A company that runs hotels and office buildings wants a delivery robot for indoor use. It carries luggage and parcels on an open deck, drives itself or is guided by hand, and shows guests a face on a screen. Porters now push trolleys along the same routes, through doors, over sills and up ramps. The company owns the robots, and its own technicians repair them on site with hand tools, so worn or damaged units must come out singly.

The floors are smooth, but sometimes wet or dusty, and drinks get spilled. People walk close by. Staff must be able to stop the robot from the handle and from its far end (ISO 13850), and to wheel away a dead one. It charges at docks already installed: two sprung contacts, 50 mm apart and 92 mm above the floor, giving 29.2 V and 8 A.

The maker builds about 100 a year. It is a small machine builder with sheet-metal, welding, machining and assembly shops, and suppliers for castings, mouldings, extrusions, formed plastics, printing, springs, coating and electronics.

| Need | Target or limit |
|---|---|
| Payload | 100 kg |
| Speed | 1.2 m/s |
| Ramp, laden | climb 1:12, and hold there without power |
| Door sill | 10 mm |
| Running time per charge | 6 h |
| Turning on the spot | within a 1.2 m corridor |
| Width | at most 700 mm |
| Height | at most 1,250 mm |
| Clear deck | at least 700 x 400 mm, at most 280 mm high |
| Goods on the deck | 700 mm high without blinding the robot |
| Handle | 850 to 1,050 mm high; takes 300 N down at its end |
| Mass, empty | at most 70 kg |
| Build cost | at most €9,000 |

---

I size the drive and brakes at the limits: 70 kg of robot and 100 kg of goods, 170 kg in all. On a 1:12 ramp the slope pulls with 170 x 9.81 x 0.083 = 138 N. With 2% rolling resistance, 33 N more, the drive must push 172 N. Parked there, the brakes must hold 138 N.

**Turning round, and keeping the tyres on the floor**

Two wheels driven at different speeds steer without a steering joint. Where they stand decides the turning circle. With the axle in the middle of a 950 x 570 mm base and corners of R 145, the bumper sweeps a radius of 510 mm, so the robot turns in 1.02 m. An axle 350 mm nearer one end would make the far corner sweep about 845 mm, and the corridor is lost.

A middle axle needs castors at both ends, and six wheels on a rigid frame do not all touch. The front castors touch 302 mm ahead of the axle and the rear ones 380 mm behind. At the foot of the ramp the drive tyres would hang 302 x 380 / 682 x 0.083 = 14 mm in the air.

I could spring each drive wheel separately, but its grip would then stay the same whatever the load. At the 65.6 kg that the pieces add up to, I estimate 440 N on both tyres empty, and 172 N of push would need a friction of 0.39. Instead, each side gets a rocker with the drive wheel at its front and the rear castor at its back, pivoted 232 mm behind the axle. With 100 kg on the middle of the deck the pivots take 981 x 302 / 534 = 555 N, of which 39% reaches the tyres. They then carry 656 N, and the friction needed falls to 0.26.

A 42 N/mm spring, 50 mm long free and 42 mm fitted, presses each rocker down with 336 N. That alone keeps 336 x 104.5 / 232 = 151 N on the tyre. The rocker swings 3 degrees each way, of which the ramp's crest takes 2.7. Urethane rings end the stroke.

**Sills**

A 10 mm sill asks a 125 mm castor for a pull of 0.65 times its load, and a 75 mm one for 0.93 times. With the load in the middle the front pair carries 577 N. Large castors need 373 N, or 17 N m at each drive wheel. Small ones would need 535 N, or 25 N m and a friction of 0.82. So the front castors are 125 mm. The rear pair carries only 387 N, and 75 mm wheels there need about the same pull as the front ones.

The rear castor hangs on a 20 x 40 x 2.5 mm tube of S355. With the load 253 mm behind the middle it carries 333 N at 167 mm from the rear screw: 56 N m, or about 41 MPa across the screw and access holes. The rest is reserve for knocks. Two M8 screws free the arm for replacement.

**Drive and brakes**

The ramp asks 172 x 0.0925 / 2 = 8.0 N m of each 185 mm wheel. A geared motor would do it, but it would lie inboard, where I want the motor driver, main fuse and fan, and its gears wear at the operator's expense. I choose an outer-rotor motor inside the wheel: 10 N m rated, 25 peak, at 123 rpm for 1.2 m/s. Two 6004 bearings carry it on a hollow C45 axle, whose 12 mm bore brings out the motor and encoder wires. A flat on the axle and a four-screw clamp take the torque.

Holding on the ramp takes 138 x 0.0925 / 2 = 6.4 N m a wheel. The spring-applied brakes give 12 N m without power, and a T-handle at the rear frees both by cable, so that a dead robot rolls.

**A low deck over a full belly**

The docks give 29.2 V, which suits eight lithium iron phosphate cells in series: 25.6 V, 40 Ah, 1,024 Wh. At an assumed average of 120 W that lasts 8.5 h. The battery lies ahead of the axle, the boards and computer on a tray behind it, and the stop circuit at the rear.

The frame is welded from 25 x 25 x 2 mm S355 tube on a 2 mm floor plate. The deck is 4 mm aluminium with a 3 mm rubber mat, 250 mm high. In steel of the same thickness it would weigh about 7 kg more and use up the mass allowance. Four screws release it and open the way to battery, fuses and boards. Foam tape under its edge keeps spills out. At the mast, where the tape stops, they would still run in, so a rubber lip stretched round the mast fills the deck's notch and covers the skirt's slit. A spare lip is cut open at the front, to go on with the head in place.

The cost limit settles the white parts. An injection mould for a skirt this size would run to six figures, over €300 a robot across three years. I vacuum-form the skirt in ABS with 1 degree of draft and rout its openings. The head's housings are sintered in nylon powder, which needs no tools and lets bosses and grilles come for nothing.

The charge contacts and controls could sit in the skirt, but then every skirt removal would break the battery circuit. They go on a steel panel fixed to the frame, behind a window in the skirt. The skirt keeps only sonars, front light and antennas, whose leads unplug at the tray. In one piece it would have to lift off over the mast, with the head taken down first. So it is formed whole and then cut in two over the wheel arches. With the deck off, four screws free each half, which slides straight out, forward or back. A strap under each seam, bonded to the rear half, leads drips onto the mudguard.

**Seeing over the luggage**

Goods may reach 950 mm above the floor. The lidar's window begins at 1,123 mm, on a shallow drum above the handlebar, and its top is at 1,172 mm. A separate pole would add a joint and height. An extruded aluminium mast at the front carries all this, and the deck is notched round it. The handlebar is a 25 x 3 mm tube at 990 mm. With 300 N on its end, 228 mm outside its clamp, it sees 67 MPa.

Head cables run up inside the mast. Wheel cables hang in loops that follow the rockers. Power runs along the right and signals along the left, outside the posts, so that battery and tray lift out between the rails once they are unplugged and the two brake cables over the tray are moved aside. Stop buttons, bumpers and brake release act on a two-channel safety relay, which drops the brakes, the motor contactor and the driver's torque inputs.

Assembly starts with the welded and coated frame. Then come rockers, hub motors and castors, the electrics, mast, bumpers and skirt, the head, and the deck last.

**Check against the brief**

The model that follows lacks five things, which hold up its release: load cells at the front castors, a post for the rear stop, laser scanners, bumpers that can be changed on site, and a settled way of guiding it by hand.

- Payload, 100 kg: met on the deck's members, at 62 MPa with 1,000 N on the middle of a tie and at most 99 MPa on the middle of a rail, against a yield of 355. Missed with the full load more than about 310 mm behind the middle, where it starts to lift the nose on its springs, and on the ramp sooner. Load cells at the front castors must then bar the start; their places and limit are to be worked out.
- Speed: met on the level, 1.2 m/s; on slopes the controller keeps to 0.5 m/s, so that the robot can stop. The controller limits acceleration to 0.4 m/s² at every load, as one far back asks.
- Ramp: torque met, 8.0 of 10 N m to climb and 6.4 of 12 to hold. With the load 184 mm forward the tyres carry 524 N and need a friction of 0.33 to climb, so a wet ramp is to be tested.
- Sill: met by calculation with the load in the middle on a dry floor, since it takes a friction of at least 373 / 656 = 0.57. Missed from a standstill with 100 kg 184 mm forward, where the front castors would need 27 N m a wheel, or 253 mm back, where the rear ones would need 29; there and on a wet floor the robot must take a short run, whose speed is to be worked out and tested.
- Running time: not shown yet. At 120 W it is 8.5 h when new and 6.8 h at 80% capacity, or 6.0 h there with up to 16 W for the laser scanners. But the units and released brakes take about 86 W, and rolling laden at full speed 40 W more, before losses. The average must be worked out from the routes, and the pack enlarged if it falls short. A pack of 30 Ah, 2.3 kg lighter, would last 6.4 h when new, and under 6 h once it had lost 7%.
- Turning: met, 1.02 m. Width: met, 618 mm over the wheel caps. Height: met, 1,172 mm.
- Deck: met, 774 x 446 mm behind the notch, with rounded corners, 250 mm high.
- View over goods: met for the level beams, by 173 mm, and about 715 mm fit under the handlebar. With the head 40 mm lower only 675 mm would fit, and taller goods would have to stand behind it. Beams that point down are masked behind, where sonars watch.
- Handle: height met, 990 mm. The bar's stress is low, but 300 N at its end also twists the plate between mast and head and may overload it, so its stress is to be worked out and the load then tested. The plate is 16 mm thick, since at 8 mm its twisting stress would be four times as high.
- Guiding by hand: 33 N rolls it laden on the level, but the ramp takes 172 N, and with the T-handle locked no brake holds it there. The handle has no sensor, so how motors and brakes answer a hand, and how a dead robot is braked while it is wheeled on a slope, are to be worked out.
- Mass: my budget was 55 kg, and the pieces add up to about 65.6 kg. Post, load cells, scanners and any larger battery must stay within the 4.4 kg left under 70, to be confirmed on the scales.
- Dock: spacing and height met, pads 50 mm apart at 92 mm. They lie 12.5 mm behind the bumper's front, so the reach of the dock's contacts is to be checked.
- Emergency stop: a button at the handle and one at the rear; conformity is to be assessed. The far end is missed, since the rear button is only 200 mm up. It must rise to at least 600 mm, on a post at the deck's end; how the post is held against knocks, takes its cable down past the deck and leaves room for loading is to be worked out.
- Cost: not costed, and the laser scanners may take it over the limit, so everything must be priced before release. The formed skirt, printed head and plain tube frame serve it.
- Repair: hub motors, castors, battery and boards are screwed and plugged, and come out singly; driver, main fuse and fan follow the battery. The bumpers are glued on, so a way to change them on site is still needed.
- Wet and dust: the hub motors have seals and the fan a filter; spray through the fan's floor slots is to be tested.

The weakest point is contact with people. The bumper switches after 2 mm and has about 4 mm left before anything hard touches, which covers only a creep of 0.07 m/s, and there is none at the wheels. Lidar and sonars must slow the robot first, and that path has no safety rating. The bumper's short stroke comes from the slim rim and is not enough: safety-rated laser scanners must stop the robot before it touches anyone, at the wheels too; their places and price are still open, and it needs a risk assessment before use among guests.

design.py (build123d, millimetres) builds the pieces and their assembly, and ends with product, the parts list, where each made piece names the folder of its shop programs. Its other words: bodies: what moves as one, the first standing still; joins: how the copies of a body hold; joints: a tree, each at 0 in the pose drawn; holds_by: the pair that keeps a setting, or hand, or load; stops: copies that meet at the end of a range; couples: gears, screws, belts and cables; rolls: how it runs on the floor; springs: their two ends; cables: drawn only; order: each copy with the way it comes from, and how far; show: about six seconds of the product at work; along: threaded on before the wire is fixed; carries: the load of its use; yearly: how many are made in a year; spec: the ratings, loads, sizes and flows of such a product; drives: what moves each axis; tools: tool points with their payload. Part 1 of 5:

FILE: design.py
"""Open-deck delivery robot: two hub-motor wheels on sprung rockers, four castors, and a mast with face screen, handlebar and lidar."""

import math
from collections import namedtuple
from functools import cache

from build123d import *


# ---- Metric screws: coarse pitch, clearance hole (ISO 273 medium), ISO 10642 head over thread
PITCH = {3: 0.5, 4: 0.7, 5: 0.8, 6: 1.0, 8: 1.25}
CLEAR = {3: 3.4, 4: 4.5, 5: 5.5, 6: 6.6, 8: 9}
CSK = 2.24
RUN_OUT = 3  # pitches of drilled hole under a blind thread
RIVET_NUT = {4: (6, 9, 0.8, 10, 4.5), 8: (11, 15, 1.5, 16.4, 8)}  # hole, flat head, head height, length, thread
REDUCED_HEAD = (12, 0.6)  # of the M8 rivet nuts under the deck
WELD_NUT, WELD_NUT_HOLE = (8, 14, 6.5), 10.5  # DIN 929 M8, and the hole that centres its collar
CLINCH_HOLE, STANDOFF_HOLE, STANDOFF_H = 5.4, 4.2, 8  # M4 clinch nut, M3 clinch standoff
INSERT_HOLE, INSERT_L = 5, 6  # M4 heat-set insert
TAPPING_PILOT = 2.3  # for ST2.9 tapping screws
LEAD_IN = 0.5
EDGE_BREAK = 0.3  # on cut edges that a hand meets

# ---- Skirt, bumper and deck
BASE_L, BASE_W, BASE_R = 950, 570, 145
CORNER_X, CORNER_Y = BASE_W / 2 - BASE_R, BASE_L / 2 - BASE_R
DECK_Z, DECK_T, MAT_T, MAT_EDGE, DECK_INSET = 250, 4, 3, 2, 62
RAIL_TOP = DECK_Z - MAT_T - DECK_T
TAPE_W, TAPE_T, TAPE_GAP = 6, 3, 2  # foam tape under the deck's edge, squeezed by a third, keeps spills out
SKIRT_LOW, SKIRT_CREASE, SKIRT_TOP = 42, 202, RAIL_TOP - TAPE_GAP  # the deck clears the skirt, which carries no cargo
SKIRT_SHOULDER, SKIRT_BLEND = 51, 10
SKIRT_T = 2.8  # a sheet of 5 as formed
SKIRT_DRAFT = 1
SKIRT_OPENING = 90  # inset of the trimmed top, under the deck
SEAM_GAP, STRAP_T, STRAP_W, STRAP_X = 1, 1.5, 24, (221, 265)  # the skirt's halves meet over the wheel arches; the straps pass outside the skirt's brackets
ARCH_R = 99
ARCH_RISE, ARCH_DROP = 9, 22  # the arch clears the wheel on its buffers, high and low
BUMPER_LOW, BUMPER_W, BUMPER_LIP, HEM_GAP = 28, 18, 5, 1.5
BUMPER_NOSE = 6  # ahead of every hard part: 2 to switch, and 4 to stop from the creep of 0.07 m/s to which lidar and sonars have slowed it
NOTCH_W, NOTCH_Y, NOTCH_R, NOTCH_NOSE_R = 150, -361, 15, 8  # the deck's notch round the mast
LIP_FRONT = -420  # the rubber lip in the notch ends here, on the skirt's flat top
FITTING_Y, FITTING_D, FITTING_NECK, FITTING_H, FITTING_CUP, FITTING_SINK = 354, 28, 21, 6.2, 15, 4.5
SONAR_Z, SONAR_D, SONAR_RIM, SONAR_THREAD, SONAR_L = 125, 50, 1.2, 30, 22
SONAR_X, SONAR_Y = 100, 285
LENS_L, LENS_H, LENS_PROUD = 78, 13, 0.5
LENS_BACK, LENS_POCKET, LENS_SCREW_X = (112, 26, 7), (84, 18, 4), 49
REAR_SONAR_X, ANTENNA_AT = 122, (205, 180)

# ---- Control bay: a steel panel on the frame, behind a window in the skirt's rear wall, under the deck's plane and inside the bumper's line
BAY_W, BAY_T, BAY_Y, BAY_DEEP, BAY_FLANGE = 192, 2, 428, 39, 14
BAY_LOW, BAY_SHELF, BAY_KNEE, BAY_TOP = 68, 124, 196, 230  # its cheeks follow the skirt's shoulder from the knee
BAY_WINDOW_W, BAY_WINDOW_Y, BAY_WINDOW_R = 184, 432, 10
CONTROL_X, CONTROL_ROWS = 55, (200, 152)  # main switch, stop and reset; under them charge socket and brake release
SWITCH_D, RESET_D, SOCKET_D, RELEASE_D, PANEL_PLAY = 22, 16, 20, 16, 0.3
DOCK_Z, DOCK_SIZE, DOCK_SCREW_X, DOCK_PAD_D, DOCK_PAD_X, DOCK_PROUD = 92, (130, 36, 10), 56, 24, 25, 1.5  # behind the panel's apron, with only its pads through it
DOCK_SLOT = (82, 28)  # the dock's sprung contacts reach through the skirt

# ---- Castors
Castor = namedtuple("Castor", "x y well d w h trail plate bolts hole hub axle sheet race race_h")
FRONT_CASTOR = Castor(x=155, y=-340, well=196, d=125, w=37, h=155, trail=38, plate=(100, 85, 3), bolts=(80, 60), hole=9, hub=44, axle=10, sheet=3, race=64, race_h=11)  # large, since it meets a sill first
REAR_CASTOR = Castor(x=185, y=350, well=146, d=75, w=25, h=100, trail=30, plate=(77, 67, 2.5), bolts=(61.5, 51.5), hole=8.2, hub=32, axle=8, sheet=2.5, race=50, race_h=9)

# ---- Welded frame
FLOOR_Z, FLOOR_T, FLOOR_INSET, FLOOR_CORNER_R = 32, 2, 12, 2
FLOOR_TOP = FLOOR_Z + FLOOR_T
WELL_X, WELL_Y, CLAMP_WELL = 198, 92, (44, 62)  # wheel wells, and the way to each axle clamp
TUBE, TUBE_WALL, TUBE_R, VENT_D = 25, 2, 3, 4
SILL_TOP, RAIL_LOW = FLOOR_TOP + TUBE, RAIL_TOP - TUBE
HOOP_T, HOOP_FROM, HOOP_INSET = 3, 128, BUMPER_W + 0.5  # a rim rail, flat bar on edge and as high as the tubes, backs each safety edge
FRONT_POST_Y, MIDDLE_Y, REAR_POST_Y = -222.5, 127.5, 262.5  # a member lies across the floor at each
CROSS_L, MIDDLE_L = BASE_W - 2 * (HOOP_INSET + HOOP_T), 410
SILL_X, GUARD_NUT_PITCH, TRAY_NUTS_Y = 140, 120, (92.5, 204)
SILL_L, SILL_Y = MIDDLE_Y - FRONT_POST_Y - TUBE, (MIDDLE_Y + FRONT_POST_Y) / 2
TAIL_SILL_L, TAIL_SILL_Y = REAR_POST_Y - MIDDLE_Y - TUBE, (REAR_POST_Y + MIDDLE_Y) / 2
RAIL_X, RAIL_L, ACCESS_D, DRIVER_WAY = 165, 760, 15, 11
TIE_L, POST_L = 2 * RAIL_X - TUBE, RAIL_LOW - SILL_TOP
BRIDGE_T, BRIDGE_NEAR, BRIDGE_FAR = 4, FRONT_POST_Y - TUBE / 2, -438
BRIDGE_W, BRIDGE_EAR, BRIDGE_NEAR_W, BRIDGE_FAR_W, BRIDGE_LIP = 416, 88, 355, 180, 30
BRIDGE_TOP = FRONT_CASTOR.h + BRIDGE_T
BRIDGE_WINDOW, BRIDGE_RELIEF, BRIDGE_RELIEF_Y = (130, 40), (200, 50), -282
CASTOR_POST_L = RAIL_LOW - BRIDGE_TOP
SPLASH_X, SPLASH_Y = (BAY_W + FLOOR_T) / 2, REAR_POST_Y + TUBE / 2  # between the rear castors and the stop circuit; they carry the control panel and the floor's tail
SPLASH_TOP, SPLASH_RISE_Y, SPLASH_CORNER = 114, 392, 30
BRACKET_T, BRACKET_W, BRACKET_L, BRACKET_H = 2, 30, 42, 18
BRACKET_Y, SKIRT_SCREW_X, SKIRT_HOLE, HEAD_RELIEF = (95, 290), 208, 6.5, 16  # the holes leave room for the weldment's scatter and for heat, and stay under the heads' bearing faces
SKIRT_WASHER = (12, 4.3, 1)  # ISO 7093 M4
FAN_AT, FAN_S, FAN_T, FAN_PITCH, FAN_BORE, FAN_GUARD_T = (94, 5), 60, 25, 50, 57, 5
FILTER_T, FILTER_CLIP_W, FILTER_CLIP_T, FILTER_BARB, FILTER_BARB_H = 4, 12, 0.8, 0.5, 1.5
FAN_SLOTS, FAN_SLOT_W, FAN_SLOT_STEP = (28, 46, 54, 56, 54, 46, 28), 5, 7.5
CLIFF_X, CLIFF_Y, CLIFF_INSET = (115, 135), (-262, 222), 29  # a pair at each end and two pairs on the sides, the front ones first
CLIFF_SIZE, CLIFF_SCREWS, CLIFF_EYE, CLIFF_SLANT = (28, 14, 14), 38, (22, 12), 45  # they look outward under the bumper, at floor outside every wheel's track

# ---- Suspension: on each side a rocker shares the load between drive wheel and rear castor, and a spring presses the wheel down whatever the cargo
WHEEL_D = 185
AXLE_Z = WHEEL_D / 2
CARRIER_X, PIVOT_Y, PIVOT_Z, ROCK = 182, 232, 74, 3  # degrees each way; the crest of a 1:12 ramp takes 2.7
CARRIER_W, CARRIER_NOSE, CARRIER_CROWN, CARRIER_RAMP, CARRIER_R = 40, 45, 26, (36, 52), 6.5  # from the axle
CARRIER_EYE = 15  # from the pivot
PIVOT_D, PIVOT_L, PIVOT_M, PIVOT_NECK, PIVOT_THREAD, PIVOT_WASHER = 16, 50, 12, 4, 18, (24, 13, 2.5)  # shoulder screw ISO 7379, washer ISO 7089
BUSH_OD, BUSH_L, BUSH_FLANGE, BUSH_T, BUSH_SINK = 18, 17, 24, 1, 0.3  # the flanges are sunk by the end play
FORK_T, FORK_W, FORK_RISE, FORK_R = 4, 36, 16, 8  # the pivot's bracket, as wide as the screw's shoulder is long, stands on the floor against the rear cross member and post
PAD_PLATE = (88, 78, 4)  # over each rear castor
BOOM_W, BOOM_H, BOOM_FROM, BOOM_TO, BOOM_SCREWS_Y, BOOM_THREAD = 20, 40, 151, 386, (163, 213), 20  # the castor arm
BOOM_WALL, BOOM_R = 2.5, 3.5  # tube EN 10305-5, whose tight corners leave a flat seat for the screws' heads
BOOM_X, BOOM_LOW = CARRIER_X + (CARRIER_W - BOOM_W) / 2, REAR_CASTOR.h + PAD_PLATE[2]
SPRING_OD, SPRING_WIRE, SPRING_COILS, SPRING_FREE = 35, 4.5, 3.5, 50  # 42 N/mm: 336 N as fitted, 105 and 570 N on the buffers
SPRING_SEAT, SPRING_SINK, SPRING_CAP_T, SPRING_PILOT = 36, 2, 5, 5
GUIDE_D, GUIDE_L, GUIDE_M, GUIDE_NECK, GUIDE_THREAD = 10, 80, 8, 3, 13  # the spring's shoulder screw, ISO 7379
GUIDE_BORE, GUIDE_SLOT = 10.2, (16, 12)  # in cap and buffers, and in the carrier, which swings round it
BUFFER_D, BUFFER_H, BUFFER_GAP, LUG_SIZE = 22, 8, 6, (28, 23, 10)  # a ring on the screw under the carrier, and one over it inside the spring
LUG_TOP, SPRING_LOW = SILL_TOP + LUG_SIZE[2], BOOM_LOW - SPRING_SINK
SPRING_L, SPRING_CAP_L = LUG_TOP + GUIDE_L - SPRING_CAP_T - SPRING_LOW, LUG_TOP + GUIDE_L - BUFFER_H - BUFFER_GAP - SPRING_LOW
CLAMP_SIZE, CLAMP_SCREWS, CLAMP_GAP, CLAMP_THREAD = (34, 54, 10), (19, 38), 0.5, 16  # four M6 at 6 N m press the axle's flat with 20 kN
MUDGUARD_X, MUDGUARD_W, MUDGUARD_T, MUDGUARD_NOTCH, MUDGUARD_SCREW = 255.5, 39, 1.5, (10, 18), (250, 113)  # the notch clears the bumper
MUDGUARD_FOOT, MUDGUARD_LEG, MUDGUARD_ROOF, MUDGUARD_SLOPE = 122, 102, 167, 58  # its middle line, from the axle and the floor

# ---- Drive wheel. Stations (_A) are distances from the robot's middle, along the axle.
TYRE_A, TYRE_W, TYRE_CROWN, TYRE_SHOULDER = 248, 50, 2, 5
BEZEL_A, BEZEL_D, BEZEL_H, BEZEL_T = 298, 140, 9, 2
RING_OD, RING_ID, RING_T, RING_SEAT = 130, 118, 3, 6.3
CAP_T, CAP_DOME, CAP_PLAY = 2, 1.5, 0.2
HOOK_R, HOOK_W, HOOK_T, HOOK_BARB, HOOK_SLOT = 46, 8, 1, 0.8, 3
PRY_W, PRY_DEEP = 6, 1.5  # a notch at the cap's bottom takes a screwdriver
TYRE_STRETCH, RIM_FLANGE_D, RIM_FLANGE_W = 1, 154, 3  # the tyre is stretched on and bonded against a flange
AXLE_A, AXLE_D, AXLE_PLAY, AXLE_FLAT = 160, 25, 0.03, 10
AXLE_FLAT_L = CARRIER_X + CLAMP_SIZE[0] / 2 - AXLE_A  # the flat's end stops against the clamp
AXLE_LEADS = {"U": (2.2, 0, -4.3), "V": (2.2, 2.2, -2.1), "W": (2.2, 4, 0.1), "encoder": (4.5, -0.5, 3.1), "lamp": (2, -4, -0.5)}  # diameter and place in the bore
POTTING_L = 10
AXLE_SEAT, AXLE_SLIDE, AXLE_BORE, AXLE_BORE_L, AXLE_PASS = 20.01, 19.99, 12, 108, 5  # 20 k6 locates the inboard bearing; the outboard one floats on 20 g6
AXLE_L = BEZEL_A - AXLE_A
BEZEL_PCD, BEZEL_HOLE, BEZEL_THREAD, BEZEL_PILOT = 13, 3.6, 7.5, 2.5  # holes to ISO 273 coarse
BEARING_ID, BEARING_OD, BEARING_W, BEARING_A = 20, 42, 12, (240, 281)  # 6004
BEARING_SEAT, BEARING_LIP, BOSS_D = 41.98, 36, 52  # 42 N7 for a turning outer ring in aluminium
BEARING_FLOAT = 0.2  # on each side of the outboard inner ring
CLIP_A, CLIP_GROOVE, CLIP_SLOT, CLIP_T = BEARING_A[1] + BEARING_W + BEARING_FLOAT, 19, 1.3, 1.2  # DIN 471
KEY_A, KEY_W, KEY_H, KEY_L, KEY_DEPTH, KEYWAY_R = 268, 6, 4, 20, 2.5, 11.7  # DIN 6885-3
EXIT_A, EXIT_W, EXIT_L = 261, 11, 18  # the leads leave the axle here
HUB_A, HUB_L, HUB_NOSE = BEARING_A[0] + BEARING_W, BEARING_A[1] - BEARING_A[0] - BEARING_W - BEARING_FLOAT, 26
HUB_FACE, HUB_COLLAR, HUB_COLLAR_D, HUB_SEAT = 3.5, 2, 82, 22.5
HUB_HOLE_D, HUB_HOLE_PCD, HUB_HOLE_TURNS, HUB_SLOT_R, HUB_SLOT_DEPTH = 16, 52, (60, 115, 245, 300), 48, 18
STATOR_A, STATOR_OD, STATOR_ID, STATOR_L, SLOTS, END_TURN = HUB_A + HUB_FACE + HUB_COLLAR, 120, 76, 23, 27, 4
ROTOR_A, ROTOR_OD, ROTOR_L, MAGNETS, MAGNET_T, AIR_GAP = 256, 134, 25, 30, 3, 0.6
RIM_A, RIM_D, RIM_W, RIM_FLOOR, RIM_LEDGE = 251, 150, 44, 5, 128
COVER_A, COVER_T, COVER_SPIGOT, COVER_RECESS_D, COVER_RECESS = 222, 5, 4.5, 126, 1.5
COVER_PCD, COVER_SCREWS, COVER_THREAD, COVER_PLAY = 142, 6, 8.5, 0.04
DRIVE_AF, DRIVE_L, DRIVE_CONE, DRIVE_PLAY = 46, 13, 4.5, 0.2  # four flats turn the brake's disc, and a cone leads them into it
SEAL_OD, SEAL_W = 40, 7  # DIN 3760
ORING_CORD, ORING_GROOVE, ORING_SLOT, ORING_AT = 1.5, 131.6, 2, 2
ENCODER_OD, ENCODER_ID, ENCODER_T, READER_TURNS, READER_R, READER_THREAD = 70, 54, 3, (152, 208), 30, 6
ENCODER_SEAT, ENCODER_SINK = ENCODER_OD + 0.05, 1  # turned with the bearing's seat, so that the ring runs true
BRAKE_PLATE_T, BRAKE_PLATE_SCREW_Y, BRAKE_PLATE_THREAD = 5, 35, 13
BRAKE_A, BRAKE_D, BRAKE_L, BRAKE_BORE, BRAKE_PCD = CARRIER_X + CARRIER_W / 2 + BRAKE_PLATE_T, 110, 25, 56, 98
BRAKE_DISC_D, BRAKE_DISC_T, BRAKE_PLATEN, BRAKE_GAP = 86, 3, 2.5, 0.15
BRAKE_PILOT, BRAKE_PILOT_H, BRAKE_LEAD, BRAKE_LEAD_AT, BRAKE_LEAD_HOLE = 40, 2, 3, (36, 22), 6
LEVER_Z, LEVER_L, LEVER_EAR, RELEASE_TRAVEL = 11, 72, 20, 6  # the brake's hand release

# ---- Mast and head
MAST_W, MAST_D, MAST_R, MAST_Y, MAST_TOP = 135, 45, 12, -391, 882
MAST_WALL, PORTS, PORT_BOSS, PORT_SLIT, PORT_THREAD = 3, (116, 26), 11, 2, 16
MAST_BACK = MAST_Y + MAST_D / 2
MAST_TIE_X, GROMMET_X, GROMMET_Z, GROMMET_HOLE = 35, 15, 192, 20
TIE_Y = -MAST_BACK - RIVET_NUT[8][2] - TUBE / 2  # the front tie, on which the mast bears
FOOT_SIZE, FOOT_Y, FOOT_BOLTS, FOOT_WINDOW = (180, 110, 6), -373, (150, 80), (90, 60)
MAST_LOW = BRIDGE_TOP + FOOT_SIZE[2]
MAST_L = MAST_TOP - MAST_LOW
BAR_Y, BAR_Z, BAR_SPAN, GRIP_D, GRIP_EDGE, PLUG_D, PLUG_H, PLUG_RECESS = -254, 990, 544, 49, 4, 27, 5, 32
BAR_D, BAR_WALL, BAR_BORE = 25, 3, 25.1
BAR_L, GRIP_L = BAR_SPAN - 2 * PLUG_H, (BAR_SPAN - MAST_W) / 2 - 0.5
ELBOW_R, ARM_END, ARM_EDGE, SHELL_T = 77.5, -188, 5, 2.5  # the mast's section bends back and carries the handlebar
ELBOW_Y, ELBOW_Z = MAST_Y + ELBOW_R, BAR_Z - ELBOW_R
MAST_CAP_T, MAST_CAP_WINDOW = 16, (54, 26)
CHEEK_X, CHEEK_T, CHEEK_W, CHEEK_FLAT, CHEEK_NOTCH, CHEEK_FOOT_Y, CHEEK_SLIT = 37.5, 12, 38, 94, 61.5, 9, 4
STOP_WALL = 6  # the arm's end takes a slap on the stop button and leans on the cheeks
CHEEK_END = ARM_END - STOP_WALL - PANEL_PLAY
PINCH_Y, PINCH_SEAT, DRUM_SCREWS_Y, CHEEK_THREAD, CHEEK_FOOT_THREAD = -233, 5, (-303, -211), 12, 16
RISER_Y, RISER_SIZE, SPEAKER_Y, SPEAKER_D, SPEAKER_H = -290, (48, 30), -291, 40, 5.5
STOP_D, STOP_HEAD, STOP_RISE, STOP_TRAVEL, STOP_DEEP = 22, 40, 39, 5, 32  # IEC 60947-5-1 hole 22.3
SCREEN_W, SCREEN_H, SCREEN_T, SCREEN_R, SCREEN_LEAN, SCREEN_OUT, SCREEN_LIP = 228, 148, 11, 24, 25, 112, 2
GLASS_T, PANEL_SIZE, SCREEN_ROOM, SCREEN_FLOOR, SCREEN_SCREW_V, SCREEN_PASS, SADDLE = 1.1, (204, 128, 4), (214, 134), 4.5, 12, (24, 30), (100, 50)
DRUM_Y, DRUM_Z, DRUM_D, DRUM_H = -268, 1015, 190, 65
DRUM_WALL, DRUM_FLOOR, DRUM_PAD_W, DRUM_POSTS, DRUM_POST_D = 5, 3, 100, (120, 70), 12
WINDOW_ARC, WINDOW_LOW, WINDOW_T, WINDOW_R = 210, 5, 2, 6
VIEW_ARC, VIEW_LAP = 150, 10  # the opening behind the window
LID_RIM, LID_RISE, LID_EDGE = 4, 9, 2.5
LID_LIP, LID_LIP_W, LID_SCREW_TURNS, LID_SCREW_DOWN = 10, 9, (45, 135), 5.5
LIDAR_D, LIDAR_H, LIDAR_EDGE, LIDAR_BAND = 114, 92, 5, (43, 71)
LIDAR_PLATE, LIDAR_PLATE_T, LIDAR_PCD, LIDAR_DOWEL_X, LIDAR_PASS, DOWEL_D, DOWEL_HOLE, DOWEL_L = (136, 114), 4, 90, 45, (44, 24), 3, 2.98, 8
CAMERA_SIZE, CAMERA_AT, CAMERA_SCREW_X = (80, 20, 20), (-66, 23), 22.5
STAIR_SIZE, STAIR_V, STAIR_SCREW_X, STAIR_BOSS, STAIR_PASS, STAIR_PASS_Z = (16, 12, 8), -61, 12, 2, 8, 908  # behind the screen's lower edge, it sees the floor up to 0.9 m ahead of the bumper

# ---- Battery and electronics
BATTERY_SIZE, BATTERY_Y, BATTERY_PLAY = (240, 160, 187), -127.5, 0.5  # the guard's wide holes let its legs be set
PAD_T, PAD_SIZE, PAD_X, PAD_SQUEEZE = 6, (20, 130), 98, 2  # foam strips, squeezed by a third
BATTERY_Z = FLOOR_TOP + PAD_T - PAD_SQUEEZE
GUARD_T, GUARD_W, GUARD_SPAN, GUARD_L, GUARD_LIP = 2, BATTERY_SIZE[0] + 2 * BATTERY_PLAY, 302, 150, (90, 25)
GUARD_LOW, GUARD_CEILING = SILL_TOP + RIVET_NUT[4][2], BATTERY_Z + BATTERY_SIZE[2] + PAD_T - PAD_SQUEEZE
DRIVER_SIZE, DRIVER_AT, DRIVER_SCREWS, UNIT_FOOT = (150, 97, 31), (-15, 5), (140, 70), 3
FUSE_SIZE, FUSE_AT, FUSE_SCREWS = (26, 56, 26), (-107, 5), 68
MOUNT_D, MOUNT_H = 15, 15
TRAY_W, TRAY_L, TRAY_T, TRAY_Y, TRAY_LIP, TRAY_NOTCH = 300, 216, 2, 164, 12, 32  # the notches clear the pivots' nuts
TRAY_Z = GUARD_LOW + MOUNT_H
COMPUTER_SIZE, COMPUTER_AT, COMPUTER_SCREWS = (120, 90, 45), (68, 220), (110, 70)
DIN_AT, DIN_L, DIN_SCREWS, DIN_W, DIN_H = (0, 330), 190, 176, 35, 7.5  # IEC 60715 top-hat rail; the rear tie lies over its middle, which leaves both rows of terminals open from above
DIN_UNITS = {  # place, width, length, height
    "Safety relay": (-70.75, 22.5, 99, 108), "Contactor": (-32.5, 54, 85, 80), "Charge fuse": (3.25, 17.5, 78, 64), "Control fuse": (20.75, 17.5, 78, 64), "Converter": (55.75, 52.5, 90, 55),
}
BOARD_T, BOARD_HOLE, BOARD_MARGIN, BOARD_R = 1.6, 3.2, 4.5, 2
BOARDS = {"Power board": (120, 90), "Motion board": (100, 70), "Sensor board": (120, 80), "Stop board": (120, 38), "Head board": (58, 44)}
BOARD_AT = {"Power board": (-68, 220), "Motion board": (-68, 97), "Sensor board": (68, 108), "Stop board": (-68, 153.5)}
HEAD_BOARD_Y, HEAD_BOARD_BOSS = 42, 6
FRONT_BOARD, RING_BOARD_D, LEAD_SLOT = (108, 24), 126, (12, 4)
SOCKETS = {  # keyed sockets, from each board's middle
    "Power board": {"supply": (-50, 16), "sensor": (-8, -39), "head": (14, -39), "fan": (34, -39), "computer": (52, 10)},
    "Motion board": {"supply": (-28, 29), "stop": (-43, 4), "right brake": (-34, -29), "left brake": (-20, -29), "driver": (30, -29), "sensor": (43, 0), "computer": (30, 29),
                     "battery": (45, 19), "charger": (-43, 18)},
    "Sensor board": {"supply": (-40, 34), "bus": (-54, 4), **{f"sonar {k + 1}": (-8 + 16 * (k % 4), 34 if k > 3 else -34) for k in range(8)},
                     **{f"cliff {k + 1}": (54, 12 * k - 24) for k in range(4)}, **{f"cliff {k + 5}": (12 * k - 12, -24) for k in range(4)},
                     "right ring": (-42, -34), "front light": (-28, -34), "left ring": (54, 24), "guard": (-54, -12)},
    "Stop board": {**{name: (x, 13) for name, x in (("supply", -44), ("relay inputs", -28), ("relay outputs", -7), ("contactor", 13), ("reset", 28), ("release", 42))},
                   **{name: (x, -13) for name, x in (("rear edge", -42), ("front edge", -27), ("head stop", -12), ("brakes", 2), ("driver", 14), ("rear stop", 27), ("guard", 42))}},
    "Head board": {"supply": (-12, -16), "lidar": (0, -16), "screen": (12, -16), "speaker": (10, 16)},
}
RING_SOCKET_R = 20
LOOM_Z, LOOM_D = 196, 24
LOOM_X = RAIL_X + TUBE / 2 + LOOM_D / 2 + 3  # outside the posts, so that battery and tray lift out between the rails

UP = (Align.CENTER, Align.CENTER, Align.MIN)
DOWN = (Align.CENTER, Align.CENTER, Align.MAX)
SIDES = (-1, 1)  # the robot's right, then its left


# ---- Features that several pieces share
def grid(across, along, x=0, y=0):
    """The four corners of a bolt pattern."""
    return [(x + i * across / 2, y + j * along / 2) for i in SIDES for j in SIDES]


def polar(radius, turns):
    return [(radius * math.cos(math.radians(a)), radius * math.sin(math.radians(a))) for a in turns]


def circle_of(pcd, count, start=0):
    return polar(pcd / 2, [start + 360 * k / count for k in range(count)])


def lifted(points, z):
    return [(x, y, z) for x, y in points]


def facing(point, normal, x=None):
    return Plane(point, x_dir=x, z_dir=normal).location


def bore(d, depth):
    Cylinder(d / 2, depth, align=DOWN, mode=Mode.SUBTRACT)


def sink(d, mouth):
    """A 90 degree countersink or lead-in on a hole."""
    Cone(d / 2, mouth / 2, (mouth - d) / 2, align=DOWN, mode=Mode.SUBTRACT)


def tapped(d, depth):
    bore(d, depth)
    bore(d - PITCH[d], depth + RUN_OUT * PITCH[d])


def ring(outside, inside, low, high, mode=Mode.ADD):
    with BuildSketch(Plane.XY.offset(low)) as annulus:
        Circle(outside / 2)
        Circle(inside / 2, mode=Mode.SUBTRACT)
    extrude(annulus.sketch, high - low, mode=mode)


def turned(*profiles):
    """Revolves about Z an outside profile of (diameter, z), less an inside one."""
    for profile, mode in zip(profiles, (Mode.ADD, Mode.SUBTRACT)):
        with BuildSketch(Plane.XZ) as half:
            Polygon((0, profile[0][1]), *[(d / 2, z) for d, z in profile], (0, profile[-1][1]), align=None)
        revolve(half.sketch, Axis.Z, mode=mode)


def sector(r0, r1, low, high, middle, arc, mode=Mode.ADD):
    with BuildSketch(Plane.XZ.rotated((0, 0, middle - arc / 2))) as blade:
        Polygon((r0, low), (r1, low), (r1, high), (r0, high), align=None)
    revolve(blade.sketch, Axis.Z, arc, mode=mode)


def folded(plane, corners, t, width):
    """A strip of sheet through the corners of its middle line, bent at an inside radius of one thickness."""
    with BuildSketch(plane) as strip:
        with BuildLine():
            FilletPolyline(*corners, radius=1.5 * t)
        trace(line_width=t)
    extrude(strip.sketch, width / 2, both=True)


def plan(inset):
    """The base seen from above, drawn in by inset."""
    RectangleRounded(BASE_W - 2 * inset, BASE_L - 2 * inset, BASE_R - inset)


def round_corner(section, start=0):
    """Runs a section of the XZ plane along the side from y = start, round the corner, and on to the middle of the end."""
    extrude(section.moved(Pos(0, start, 0)), CORNER_Y - start, dir=(0, 1, 0))
    revolve(section.moved(Pos(0, CORNER_Y, 0)), Axis((CORNER_X, CORNER_Y, 0), (0, 0, 1)), 90)
    extrude(section.moved(Pos(0, CORNER_Y - CORNER_X, 0) * Rot(0, 0, 90)), CORNER_X, dir=(1, 0, 0))


LEAN = math.tan(math.radians(SKIRT_DRAFT))
SHOULDER_RISE, SHOULDER_RUN = SKIRT_TOP - SKIRT_CREASE, SKIRT_SHOULDER - (SKIRT_CREASE - SKIRT_LOW) * LEAN


def on_panel(x, z, out=0):
    """A place on the control panel's outer face."""
    return facing((x, BAY_Y + out, z), (0, 1, 0), (-1, 0, 0))


def on_skirt(way, along, z):
    """A place on the skirt's outer face: way is the wall's direction in plan, along the x or y on it."""
    out = (BASE_W if way[0] else BASE_L) / 2 - (z - SKIRT_LOW) * LEAN
    point = (way[0] * out, along, z) if way[0] else (along, way[1] * out, z)
    return facing(point, (*way, LEAN), (-way[1], way[0], 0))


FRONT, REAR = (0, -1), (0, 1)
SONARS = [place for e, x in zip(SIDES, (SONAR_X, REAR_SONAR_X))
          for place in (on_skirt((-1, 0), e * SONAR_Y, SONAR_Z), on_skirt((0, e), -x, SONAR_Z), on_skirt((0, e), x, SONAR_Z), on_skirt((1, 0), e * SONAR_Y, SONAR_Z))]
LENS_AT, BAY_AT, DOCK_AT = on_skirt(FRONT, 0, SONAR_Z), Pos(0, BAY_Y, BAY_SHELF), on_panel(0, DOCK_Z, BAY_DEEP)
SWITCH_AT, REAR_STOP_AT, RESET_AT = (on_panel(x, CONTROL_ROWS[0]) for x in (-CONTROL_X, 0, CONTROL_X))
SOCKET_AT, RELEASE_AT = (on_panel(x, CONTROL_ROWS[1]) for x in (0, CONTROL_X))
SKIRT_SCREWS = [p for y in BRACKET_Y for p in grid(2 * SKIRT_SCREW_X, 2 * y)]
FITTINGS = grid(2 * RAIL_X, 2 * FITTING_Y)
CASTORS = [(castor, (s * castor.x, castor.y)) for s in SIDES for castor in (FRONT_CASTOR, REAR_CASTOR)]
POSTS = [(s * RAIL_X, y) for s in SIDES for y in (FRONT_POST_Y, REAR_POST_Y)]
CLIFFS = [*[Location((s * x, e * (BASE_L / 2 - CLIFF_INSET)), 90 - 90 * e) for e, x in zip(SIDES, CLIFF_X) for s in SIDES],
          *[Location((s * (BASE_W / 2 - CLIFF_INSET), y), -90 * s) for y in CLIFF_Y for s in SIDES]]  # each with its y outward
DRIVER_NUTS, FAN_NUTS, MUDGUARD_NUTS = grid(*DRIVER_SCREWS, *DRIVER_AT), grid(FAN_PITCH, FAN_PITCH, *FAN_AT), grid(*(2 * v for v in MUDGUARD_SCREW))
DIN_NUTS = [(DIN_AT[0] + s * DIN_SCREWS / 2, DIN_AT[1]) for s in SIDES]
FUSE_NUTS = [(FUSE_AT[0], FUSE_AT[1] + s * FUSE_SCREWS / 2) for s in SIDES]
CLIFF_NUTS = [tuple((place * Pos(s * CLIFF_SCREWS / 2, 0)).position)[:2] for place in CLIFFS for s in SIDES]
FLOOR_NUTS = DRIVER_NUTS + FAN_NUTS + DIN_NUTS + FUSE_NUTS + CLIFF_NUTS + MUDGUARD_NUTS
GUARD_NUTS, TRAY_NUTS = grid(2 * SILL_X, GUARD_NUT_PITCH, y=BATTERY_Y), [(s * SILL_X, y) for s in SIDES for y in TRAY_NUTS_Y]
COMPUTER_NUTS = grid(*COMPUTER_SCREWS, *COMPUTER_AT)
BEZEL_SCREWS = circle_of(BEZEL_PCD, 3, 60)
LIDAR_SCREWS = circle_of(LIDAR_PCD, 4, 45)


def board_holes(name, x=0, y=0):
    return grid(*(size - 2 * BOARD_MARGIN for size in BOARDS[name]), x, y)


STANDOFFS = [p for name, at in BOARD_AT.items() for p in board_holes(name, *at)]


# ---- Skirt and deck
def skirt_form(wall, low):
    """The room inside the skirt's outer face (wall 0) or its inner face."""
    crease, slope = BASE_W / 2 - SKIRT_SHOULDER + SHOULDER_RUN, math.atan2(SHOULDER_RISE, SHOULDER_RUN)
    with BuildPart() as form:
        with BuildSketch(Plane.XZ, mode=Mode.PRIVATE) as half:
            Polygon((CORNER_X, low), (BASE_W / 2 - (low - SKIRT_LOW) * LEAN - wall, low), (crease - wall, SKIRT_CREASE - wall * math.tan(math.pi / 4 - slope / 2)),
                    (BASE_W / 2 - SKIRT_SHOULDER - wall * math.tan(slope / 2), SKIRT_TOP - wall), (CORNER_X, SKIRT_TOP - wall), align=None)
            fillet([v for v in half.vertices() if v.X > CORNER_X + 1 and v.Y > SONAR_Z], SKIRT_BLEND - wall)
        round_corner(half.sketch.face())
        with Locations((0, 0, low)):
            Box(CORNER_X, CORNER_Y, SKIRT_TOP - wall - low, align=Align.MIN)
        mirror(about=Plane.XZ)
        mirror(about=Plane.YZ)
    return form.part


def skirt_opening():
    """The top is open under the deck; a tongue stays round the mast."""
    with BuildSketch() as opening:
        plan(SKIRT_OPENING)
        RectangleRounded(2 * RAIL_X + TUBE + 8, RAIL_L + 8, 6)  # clears the rails' ends
        with Locations((0, -TIE_Y - TUBE / 2 - 1)):
            Rectangle(NOTCH_W + 40, 60, align=(Align.CENTER, Align.MAX), mode=Mode.SUBTRACT)
        fillet([v for v in opening.vertices() if abs(v.X) < CORNER_X - 1], 6)
        with Locations((0, MAST_Y + MAST_R)):
            RectangleRounded(MAST_W + 3, MAST_D + 3 + 2 * MAST_R, MAST_R + 1.5)
    return opening.sketch


def wheel_arch():
    with BuildSketch() as arch:
        with Locations((0, AXLE_Z + (ARCH_RISE - ARCH_DROP) / 2)):
            SlotCenterToCenter(ARCH_RISE + ARCH_DROP, 2 * ARCH_R, rotation=90)
    return arch.sketch


def lens_slot():
    with BuildSketch() as slot:
        with Locations((0, SONAR_Z)):
            SlotOverall(LENS_L + 2 * PANEL_PLAY, LENS_H + 2 * PANEL_PLAY)
    return slot.sketch


def bay_roof():
    """The control bay's window where it crosses the shoulder, seen from above."""
    with BuildSketch() as roof:
        with Locations((0, BAY_WINDOW_Y)):
            RectangleRounded(BAY_WINDOW_W, BASE_L / 2 + BAY_WINDOW_R - BAY_WINDOW_Y, BAY_WINDOW_R, align=(Align.CENTER, Align.MIN))
    return roof.sketch


def rear_openings():
    """The control bay's window and the dock's slot, seen from behind."""
    with BuildSketch() as openings:
        with Locations((0, BAY_SHELF)):
            RectangleRounded(BAY_WINDOW_W, SKIRT_CREASE + BAY_WINDOW_R - BAY_SHELF, BAY_WINDOW_R, align=(Align.CENTER, Align.MIN))
        with Locations((0, DOCK_Z)):
            SlotOverall(*DOCK_SLOT)
    return openings.sketch


@cache
def whole_skirt():
    with BuildPart() as skirt:
        add(skirt_form(0, SKIRT_LOW))
        add(skirt_form(SKIRT_T, SKIRT_LOW - 1), mode=Mode.SUBTRACT)
        extrude(Plane.XY.offset(SKIRT_TOP) * skirt_opening(), 2 * SKIRT_T, both=True, mode=Mode.SUBTRACT)
        extrude(Plane.YZ * wheel_arch(), BASE_W, both=True, mode=Mode.SUBTRACT)
        extrude(Plane.XZ.offset(BASE_L / 2) * lens_slot(), 4 * SKIRT_T, both=True, mode=Mode.SUBTRACT)
        extrude(Plane.XY.offset(BAY_KNEE) * bay_roof(), SKIRT_TOP - BAY_KNEE, mode=Mode.SUBTRACT)
        extrude(Plane.XZ.offset(-BASE_L / 2) * rear_openings(), 4 * SKIRT_T, both=True, mode=Mode.SUBTRACT)
        with Locations(*SONARS):
            Cylinder((SONAR_THREAD + PANEL_PLAY) / 2, 4 * SKIRT_T, mode=Mode.SUBTRACT)
        with Locations(*lifted(SKIRT_SCREWS, SKIRT_TOP)):
            bore(SKIRT_HOLE, 2 * SKIRT_T)
    return skirt.part


def skirt_half(end):
    """The skirt is formed whole and cut in two over the wheel arches."""
    with BuildPart() as half:
        add(whole_skirt())
        with Locations((0, end * (BASE_L + SEAM_GAP) / 2, 0)):
            Box(2 * BASE_W, BASE_L, 2 * BASE_W, mode=Mode.INTERSECT)
    return half.part


def make_front_skirt():
    return skirt_half(-1)


def make_rear_skirt():
    return skirt_half(1)


def make_seam_strap():
    """Lies under the seam over a wheel arch, bonded to the rear half; the front half slides over it."""
    near, far = STRAP_X
    with BuildPart() as strap:
        add(skirt_form(SKIRT_T, SKIRT_LOW))
        add(skirt_form(SKIRT_T + STRAP_T, SKIRT_LOW - 1), mode=Mode.SUBTRACT)
        with Locations((near, 0, 0)):
            Box(far - near, STRAP_W, BASE_W, align=(Align.MIN, Align.CENTER, Align.MIN), mode=Mode.INTERSECT)
    return strap.part


def deck_outline(hole):
    with BuildSketch() as deck:
        plan(DECK_INSET)
        with Locations((0, NOTCH_Y)):
            RectangleRounded(NOTCH_W, NOTCH_W, NOTCH_R, align=(Align.CENTER, Align.MAX), mode=Mode.SUBTRACT)
        fillet([v for v in deck.vertices().group_by(Axis.Y)[0] if abs(v.X) < CORNER_X - 1], NOTCH_NOSE_R)
        with Locations(*FITTINGS):
            Circle(hole / 2, mode=Mode.SUBTRACT)
    return deck.sketch


def make_deck_plate():
    with BuildPart() as deck:
        extrude(deck_outline(FITTING_NECK + 1), DECK_T)
        with Locations(*SKIRT_SCREWS):  # room for the heads of the skirt's screws
            Hole(HEAD_RELIEF / 2)
    return deck.part


def make_deck_mat():
    with BuildPart() as mat:
        extrude(deck_outline(FITTING_D + 1), MAT_T)
        fillet(mat.faces().sort_by(Axis.Z)[-1].outer_wire().edges(), MAT_EDGE)
    return mat.part


def make_deck_seal():
    """One length of tape, from one side of the mast round the deck to the other."""
    with BuildPart() as seal:
        with BuildSketch():
            plan(DECK_INSET)
            RectangleRounded(*(size - 2 * (DECK_INSET + TAPE_W) for size in (BASE_W, BASE_L)), BASE_R - DECK_INSET - TAPE_W, mode=Mode.SUBTRACT)
            Rectangle(NOTCH_W, BASE_L, align=(Align.CENTER, Align.MAX), mode=Mode.SUBTRACT)
        extrude(amount=-TAPE_T)
    return seal.part


def make_mast_lip():
    """A ring stretched round the mast, which fills the deck's notch; it stands on the skirt, and its thinner back on the mast tie."""
    with BuildPart() as lip:
        with BuildSketch():
            with Locations((0, NOTCH_Y - MAST_Y)):
                RectangleRounded(NOTCH_W, NOTCH_Y - LIP_FRONT, NOTCH_R, align=(Align.CENTER, Align.MAX))
            RectangleRounded(MAST_W - 0.04, MAST_D - 0.04, MAST_R - 0.02, mode=Mode.SUBTRACT)  # drawn as stretched, still tight on the mast
        extrude(amount=DECK_Z - SKIRT_TOP)
        with Locations((0, MAST_D / 2, 0)):
            Box(2 * NOTCH_W, MAST_D, 2 * TAPE_GAP, align=(Align.CENTER, Align.MIN, Align.CENTER), mode=Mode.SUBTRACT)
    return lip.part


FITTING_OUTSIDE = [(FITTING_NECK - 2 * LEAD_IN, -FITTING_H), (FITTING_NECK, LEAD_IN - FITTING_H), (FITTING_NECK, -MAT_T), (FITTING_D, -MAT_T), (FITTING_D, -LEAD_IN), (FITTING_D - 2 * LEAD_IN, 0)]
FITTING_INSIDE = [(CLEAR[8], -FITTING_H), (CLEAR[8], -FITTING_SINK), (FITTING_CUP, -FITTING_SINK), (FITTING_CUP, -2), (FITTING_CUP + 6, 0)]


def make_deck_fitting():
    with BuildPart() as fitting:
        turned(FITTING_OUTSIDE, FITTING_INSIDE)
    return fitting.part


# ---- Frame
def floor_outline():
    """The rim with its wheel wells, and the openings for castors, cliff sensors and fan."""
    with BuildSketch() as outline:
        plan(FLOOR_INSET)
        for s in SIDES:
            with Locations((s * (WELL_X + WELL_Y), 0)):
                RectangleRounded(2 * WELL_Y, 2 * WELL_Y, 10, mode=Mode.SUBTRACT)
            with Locations((s * (CARRIER_X - CLAMP_WELL[0] / 2 + WELL_Y / 2), 0)):
                RectangleRounded(WELL_Y, CLAMP_WELL[1], 4, mode=Mode.SUBTRACT)
        mouths = grid(BASE_W - 2 * FLOOR_INSET, 2 * WELL_Y) + grid(2 * WELL_X, CLAMP_WELL[1])
        fillet([outline.vertices().sort_by_distance((*at, 0))[0] for at in mouths], FLOOR_CORNER_R)
        with Locations(*CLIFFS):
            RectangleRounded(*CLIFF_EYE, 2, mode=Mode.SUBTRACT)
        for castor, at in CASTORS:
            with Locations(at):
                Circle(castor.well / 2, mode=Mode.SUBTRACT)
        for k, length in enumerate(FAN_SLOTS, -(len(FAN_SLOTS) // 2)):
            with Locations((FAN_AT[0], FAN_AT[1] + k * FAN_SLOT_STEP)):
                SlotOverall(length, FAN_SLOT_W, mode=Mode.SUBTRACT)
    return outline.sketch


def make_floor_plate():
    """Its edges are broken on both faces; the clinch nuts' holes stay square, for their grip."""
    with BuildPart() as floor:
        extrude(floor_outline(), FLOOR_T)
        chamfer(floor.faces().filter_by(Axis.Z).edges(), EDGE_BREAK)
        with Locations(*FLOOR_NUTS):
            Hole(CLINCH_HOLE / 2)
    return floor.part


TOP_WALL, LOW_WALL, FRONT_WALL, REAR_WALL = (0, 0, 1), (0, 0, -1), (0, -1, 0), (0, 1, 0)
VENT = [(0, REAR_WALL, VENT_D)]
TUBES = {  # length, and holes as (x, wall, diameter)
    "Sill": (SILL_L, [(y - SILL_Y, TOP_WALL, RIVET_NUT[4][0]) for y in (GUARD_NUTS[0][1], GUARD_NUTS[1][1], TRAY_NUTS_Y[0])]),
    "Tail sill": (TAIL_SILL_L, [(TRAY_NUTS_Y[1] - TAIL_SILL_Y, TOP_WALL, RIVET_NUT[4][0])]),
    "Cross member": (CROSS_L, [(0, TOP_WALL, VENT_D)]),
    "Middle member": (MIDDLE_L, [(s * CARRIER_X, TOP_WALL, WELD_NUT_HOLE) for s in SIDES]),  # for the tips of the springs' screws
    "Post": (POST_L, VENT),
    "Castor post": (CASTOR_POST_L, VENT),
    "Top rail": (RAIL_L, [(s * FITTING_Y, TOP_WALL, RIVET_NUT[8][0]) for s in SIDES]),
    "Top tie": (TIE_L, [(x, wall, DRIVER_WAY) for x, _ in DIN_NUTS for wall in (TOP_WALL, LOW_WALL)]),  # a driver reaches the top-hat rail's screws through it
    "Mast tie": (TIE_L, [hole for s in SIDES for hole in ((s * MAST_TIE_X, REAR_WALL, ACCESS_D), (s * MAST_TIE_X, FRONT_WALL, CLEAR[8]))]),
}


def square_tube(length, holes):
    with BuildPart() as tube:
        with BuildSketch(Plane.YZ):
            RectangleRounded(TUBE, TUBE, TUBE_R)
            RectangleRounded(TUBE - 2 * TUBE_WALL, TUBE - 2 * TUBE_WALL, TUBE_R - TUBE_WALL, mode=Mode.SUBTRACT)
        extrude(amount=length / 2, both=True)
        for x, wall, d in holes:
            with Locations(facing(Vector(x, 0, 0) + Vector(wall) * TUBE / 2, wall)):
                bore(d, TUBE / 2)
    return tube.part


def make_sill():
    return square_tube(*TUBES["Sill"])


def make_tail_sill():
    return square_tube(*TUBES["Tail sill"])


def make_cross_member():
    return square_tube(*TUBES["Cross member"])


def make_middle_member():
    return square_tube(*TUBES["Middle member"])


def make_post():
    return square_tube(*TUBES["Post"])


def make_castor_post():
    return square_tube(*TUBES["Castor post"])


def make_top_rail():
    return square_tube(*TUBES["Top rail"])


def make_top_tie():
    return square_tube(*TUBES["Top tie"])


def make_mast_tie():
    return square_tube(*TUBES["Mast tie"])


def bridge_web():
    """The flat top of the castor bridge, between its bends; y = 0 on the castors' line."""
    line = FRONT_CASTOR.y
    near, far = BRIDGE_NEAR - 2 * BRIDGE_T - line, BRIDGE_FAR + 2 * BRIDGE_T - line
    half = [(BRIDGE_FAR_W / 2, far), (BRIDGE_FAR_W / 2, far + 2 * BRIDGE_T), (BRIDGE_W / 2, -BRIDGE_EAR / 2), (BRIDGE_W / 2, BRIDGE_EAR / 2), (BRIDGE_NEAR_W / 2, near - 4 * BRIDGE_T), (BRIDGE_NEAR_W / 2, near)]
    with BuildSketch() as web:
        Polygon(*half, *[(-x, y) for x, y in half[::-1]], align=None)
        fillet([v for v in web.vertices() if far + 1 < v.Y < near - 1], 4)
        with Locations(*[p for s in SIDES for p in grid(*FRONT_CASTOR.bolts, s * FRONT_CASTOR.x)], *grid(*FOOT_BOLTS, y=FOOT_Y - line)):
            Circle(WELD_NUT_HOLE / 2, mode=Mode.SUBTRACT)
        for size, y in ((BRIDGE_WINDOW, MAST_Y), (BRIDGE_RELIEF, BRIDGE_RELIEF_Y)):  # room for the screw heads under the mast, and less weight
            with Locations((0, y - line)):
                RectangleRounded(*size, 6, mode=Mode.SUBTRACT)
    return web.sketch

def make_castor_bridge():
    with BuildPart() as bridge:
        extrude(bridge_web(), BRIDGE_T)
        for edge, way, low, width in ((BRIDGE_NEAR, -1, BRIDGE_T - BRIDGE_LIP, BRIDGE_NEAR_W), (BRIDGE_FAR, 1, FLOOR_TOP - FRONT_CASTOR.h, BRIDGE_FAR_W)):
            y = edge - FRONT_CASTOR.y + way * BRIDGE_T / 2
            folded(Plane.YZ, [(y, low), (y, BRIDGE_T / 2), (y + way * 2 * BRIDGE_T, BRIDGE_T / 2)], BRIDGE_T, width)
    return bridge.part


def make_rim_rail():
    """Stands on the floor plate round one end, from mudguard to mudguard, and carries the rim past the castors' wells."""
    with BuildPart() as rail:
        with BuildSketch(Plane.XZ, mode=Mode.PRIVATE) as section:
            with Locations((CROSS_L / 2, 0)):
                Rectangle(HOOP_T, TUBE, align=Align.MIN)
        round_corner(section.sketch.face(), HOOP_FROM)
        mirror(about=Plane.YZ)
    return rail.part


def make_splash_wall():
    """From the rear cross member over the rim rail; its tall end is a cheek of the control bay."""
    rail, end = BASE_L / 2 - HOOP_INSET - HOOP_T, BAY_Y + BAY_DEEP
    corners = [(SPLASH_Y, FLOOR_TOP), (rail, FLOOR_TOP), (rail, SILL_TOP), (end, SILL_TOP), (end, BAY_KNEE), (BAY_Y, BAY_TOP), (BAY_Y - BAY_FLANGE, BAY_TOP), (SPLASH_RISE_Y, SPLASH_TOP), (SPLASH_Y, SPLASH_TOP)]
    with BuildPart() as wall:
        with BuildSketch() as outline:
            Polygon(*[(y - SPLASH_Y, z - FLOOR_TOP) for y, z in corners], align=None)
            fillet([v for v in outline.vertices() if math.isclose(v.Y, SPLASH_TOP - FLOOR_TOP)], SPLASH_CORNER)
            fillet(outline.vertices().group_by(Axis.X)[-1], 2 * FLOOR_T)
            fillet(outline.vertices().group_by(Axis.Y)[-1], 2 * FLOOR_T)
        extrude(amount=FLOOR_T)
    return wall.part


CONTROL_HOLES = [(place, d + PANEL_PLAY) for place, d in ((SWITCH_AT, SWITCH_D), (REAR_STOP_AT, STOP_D), (RESET_AT, RESET_D), (SOCKET_AT, SOCKET_D), (RELEASE_AT, RELEASE_D))]
DOCK_HOLES = [(DOCK_AT * Pos(s * x, 0), d) for x, d in ((DOCK_PAD_X, DOCK_PAD_D + 6), (DOCK_SCREW_X, CLEAR[4])) for s in SIDES]  # the pads keep 3 clear of the steel


def make_control_panel():
    """A stiffening flange, the wall with the controls, a shelf, and the apron with the dock's pads; its origin lies where wall and shelf meet."""
    mid, top = BAY_T / 2, BAY_TOP - BAY_SHELF
    with BuildPart() as panel:
        folded(Plane.YZ, [(-BAY_FLANGE, top - mid), (-mid, top - mid), (-mid, -mid), (BAY_DEEP - mid, -mid), (BAY_DEEP - mid, BAY_LOW - BAY_SHELF)], BAY_T, BAY_W)
        for place, d in CONTROL_HOLES + DOCK_HOLES:
            with Locations(BAY_AT.inverse() * place):
                bore(d, BAY_T)
    return panel.part


BRACKET_HOLE_X = SKIRT_SCREW_X - RAIL_X - TUBE / 2


def make_skirt_bracket():
    with BuildPart() as bracket:
        folded(Plane.XZ, [(BRACKET_T / 2, -BRACKET_H), (BRACKET_T / 2, -BRACKET_T / 2), (BRACKET_L, -BRACKET_T / 2)], BRACKET_T, BRACKET_W)
        with Locations((BRACKET_HOLE_X, 0)):
            Hole(CLINCH_HOLE / 2)
    return bracket.part


# ---- Suspension: the carrier's origin lies on the axle
PIVOT = (PIVOT_Y, PIVOT_Z - AXLE_Z)
BOOM_THROUGH, BOOM_BLIND = ([(s * (BOOM_X - CARRIER_X), y) for s in SIDES] for y in BOOM_SCREWS_Y)
BOOM_HOLES = [(facing((0, y, way * BOOM_H / 2), (0, 0, way)), d) for y in BOOM_SCREWS_Y for way, d in ((1, ACCESS_D - 1), (-1, CLEAR[8]))]


def make_pivot_bracket():
    """Its origin lies on the pivot."""
    side, base = (PIVOT_L - FORK_T) / 2, FLOOR_TOP - PIVOT_Z + FORK_T / 2
    with BuildPart() as bracket:
        folded(Plane.XZ, [(-side, FORK_RISE), (-side, base), (side, base), (side, FORK_RISE)], FORK_T, FORK_W)
        fillet(bracket.edges().filter_by(Axis.X).group_by(Axis.Z)[-1], FORK_R)
        Cylinder(PIVOT_D / 2, 2 * PIVOT_L, rotation=(0, 90, 0), mode=Mode.SUBTRACT)
    return bracket.part


def make_stop_lug():
    """On the middle member: it takes the spring's screw and the lower buffer."""
    with BuildPart() as lug:
        with BuildSketch():
            RectangleRounded(*LUG_SIZE[:2], 5)
        extrude(amount=-LUG_SIZE[2])
        Hole(GUIDE_M / 2)
    return lug.part


SPRING_ID = SPRING_OD - 2 * SPRING_WIRE
SPRING_CAP_OUTSIDE = [(SPRING_SEAT - 2 * LEAD_IN, 0), (SPRING_SEAT, LEAD_IN), (SPRING_SEAT, SPRING_CAP_T), (SPRING_ID - 1, SPRING_CAP_T), (SPRING_ID - 1, SPRING_CAP_T + SPRING_PILOT),
                      (BUFFER_D, SPRING_CAP_T + 2 * SPRING_PILOT), (BUFFER_D, SPRING_CAP_L - LEAD_IN), (BUFFER_D - 2 * LEAD_IN, SPRING_CAP_L)]


def make_spring_cap():
    """Seats and centres the spring under its screw's head; its stem carries the upper buffer."""
    with BuildPart() as cap:
        turned(SPRING_CAP_OUTSIDE, [(GUIDE_BORE + 2 * LEAD_IN, 0), (GUIDE_BORE, LEAD_IN), (GUIDE_BORE, SPRING_CAP_L)])
    return cap.part


def make_suspension_spring():
    with BuildPart() as spring:
        ring(SPRING_OD, SPRING_ID, 0, SPRING_L)
    return spring.part


def carrier_outline():
    """Seen along the axle: a head that takes the axle, a bar for the spring and the castor arm, and the pivot's eye under its tail."""
    jaw, seat, (start, end) = CLAMP_GAP - AXLE_FLAT, BOOM_LOW - AXLE_Z, CARRIER_RAMP
    heel, tail, belly = PIVOT_Y - CARRIER_EYE, PIVOT_Y + CARRIER_EYE, PIVOT[1] - CARRIER_EYE
    with BuildSketch() as outline:
        Polygon((-CARRIER_NOSE, jaw), (heel - CARRIER_EYE, jaw), (heel, belly), (tail, belly), (tail, seat), (end, seat), (start, CARRIER_CROWN), (-CARRIER_NOSE, CARRIER_CROWN), align=None)
        fillet([v for v in outline.vertices() if v.X > 0], CARRIER_R)
        fillet([v for v in outline.vertices() if v.X < 0], 2)
    return outline.sketch


def guide_slot():
    with BuildSketch() as slot:
        with Locations((0, MIDDLE_Y)):
            SlotOverall(*GUIDE_SLOT, rotation=90)
    return slot.sketch


def make_wheel_carrier():
    """It is tapped for arm and brake on both sides, so that one piece serves left and right."""
    with BuildPart() as carrier:
        extrude(Plane.YZ * carrier_outline(), CARRIER_W / 2, both=True)
        for s in SIDES:
            on_side = lambda y, z, down=0: facing((s * (CARRIER_W / 2 - down), y, z), (s, 0, 0))
            with Locations(on_side(*PIVOT)):
                bore(BUSH_FLANGE + 1, BUSH_SINK)
            for place, d in ((on_side(0, 0), AXLE_D), (on_side(*PIVOT, BUSH_SINK), BUSH_OD)):
                with Locations(place):
                    bore(d, CARRIER_W / 2)
                    sink(d, d + 2 * LEAD_IN)
            with Locations(*[on_side(e * BRAKE_PLATE_SCREW_Y, 0) for e in SIDES]):
                tapped(6, BRAKE_PLATE_THREAD)
        with Locations(*[facing((x, y, CLAMP_GAP - AXLE_FLAT), (0, 0, -1)) for x, y in grid(*CLAMP_SCREWS)]):
            tapped(6, CLAMP_THREAD)
        with Locations(*lifted(BOOM_BLIND, BOOM_LOW - AXLE_Z)):
            tapped(8, BOOM_THREAD)
        with Locations(*BOOM_THROUGH):
            Hole(8 / 2)
        with Locations((0, MIDDLE_Y, BOOM_LOW - AXLE_Z)):
            bore(SPRING_SEAT, SPRING_SINK)
        extrude(guide_slot(), CARRIER_CROWN, both=True, mode=Mode.SUBTRACT)
    return carrier.part


def make_castor_arm():
    with BuildPart() as arm:
        with BuildSketch(Plane.XZ.offset(-BOOM_TO)):
            RectangleRounded(BOOM_W, BOOM_H, BOOM_R)
            RectangleRounded(BOOM_W - 2 * BOOM_WALL, BOOM_H - 2 * BOOM_WALL, BOOM_R - BOOM_WALL, mode=Mode.SUBTRACT)
        extrude(amount=BOOM_TO - BOOM_FROM)
        for place, d in BOOM_HOLES:
            with Locations(place):
                bore(d, BOOM_H / 2)
    return arm.part


def make_castor_pad():
    with BuildPart() as pad:
        with BuildSketch():
            RectangleRounded(*PAD_PLATE[:2], 10)
            with Locations(*grid(*REAR_CASTOR.bolts)):
                Circle(WELD_NUT_HOLE / 2, mode=Mode.SUBTRACT)
        extrude(amount=PAD_PLATE[2])
    return pad.part


def make_mudguard():
    half = [(MUDGUARD_LEG - MUDGUARD_SLOPE, MUDGUARD_ROOF), (MUDGUARD_LEG, MUDGUARD_ROOF - MUDGUARD_SLOPE), (MUDGUARD_LEG, MUDGUARD_T / 2), (MUDGUARD_FOOT, MUDGUARD_T / 2)]
    with BuildPart() as guard:
        folded(Plane.YZ, [*[(-y, z) for y, z in half[::-1]], *half], MUDGUARD_T, MUDGUARD_W)
        with Locations((MUDGUARD_W / 2, 0)):
            Box(2 * MUDGUARD_NOTCH[0], 3 * MUDGUARD_FOOT, 2 * MUDGUARD_NOTCH[1], mode=Mode.SUBTRACT)
        with Locations(*[(MUDGUARD_SCREW[0] - MUDGUARD_X, s * MUDGUARD_SCREW[1]) for s in SIDES]):
            Hole(CLEAR[5] / 2)
    return guard.part


def make_axle_clamp():
    with BuildPart() as clamp:
        with BuildSketch():
            RectangleRounded(*CLAMP_SIZE[:2], 3)
        extrude(amount=CLAMP_SIZE[2])
        with Locations(*grid(*CLAMP_SCREWS)):
            Hole(CLEAR[6] / 2)
    return clamp.part


def brake_plate_outline():
    """A disc that centres the brake, with an ear for the release cable."""
    with BuildSketch() as outline:
        Circle(BRAKE_D / 2)
        SlotCenterPoint((LEVER_L / 2, 0), (LEVER_L, 0), LEVER_EAR)
        Circle((BRAKE_PILOT + DRIVE_PLAY) / 2, mode=Mode.SUBTRACT)
        with Locations(BRAKE_LEAD_AT):
            Circle(BRAKE_LEAD_HOLE / 2, mode=Mode.SUBTRACT)
    return outline.sketch


def make_brake_plate():
    with BuildPart() as plate:
        extrude(brake_plate_outline(), BRAKE_PLATE_T)
        with Locations(*circle_of(BRAKE_PCD, 3)):
            Hole(5 / 2)
        with Locations((LEVER_L, 0)):
            Hole(6 / 2)
        with Locations(*[(0, s * BRAKE_PLATE_SCREW_Y, BRAKE_PLATE_T) for s in SIDES]):
            Hole(CLEAR[6] / 2)
            sink(CLEAR[6], 6 * CSK)
    return plate.part


# ---- Hub motor wheel: z runs outward along the axle, +x is up
AXLE_FIT, AXLE_STEP, AXLE_SEAT_END = AXLE_D - AXLE_PLAY, BEARING_A[0] - AXLE_A, HUB_A - AXLE_A
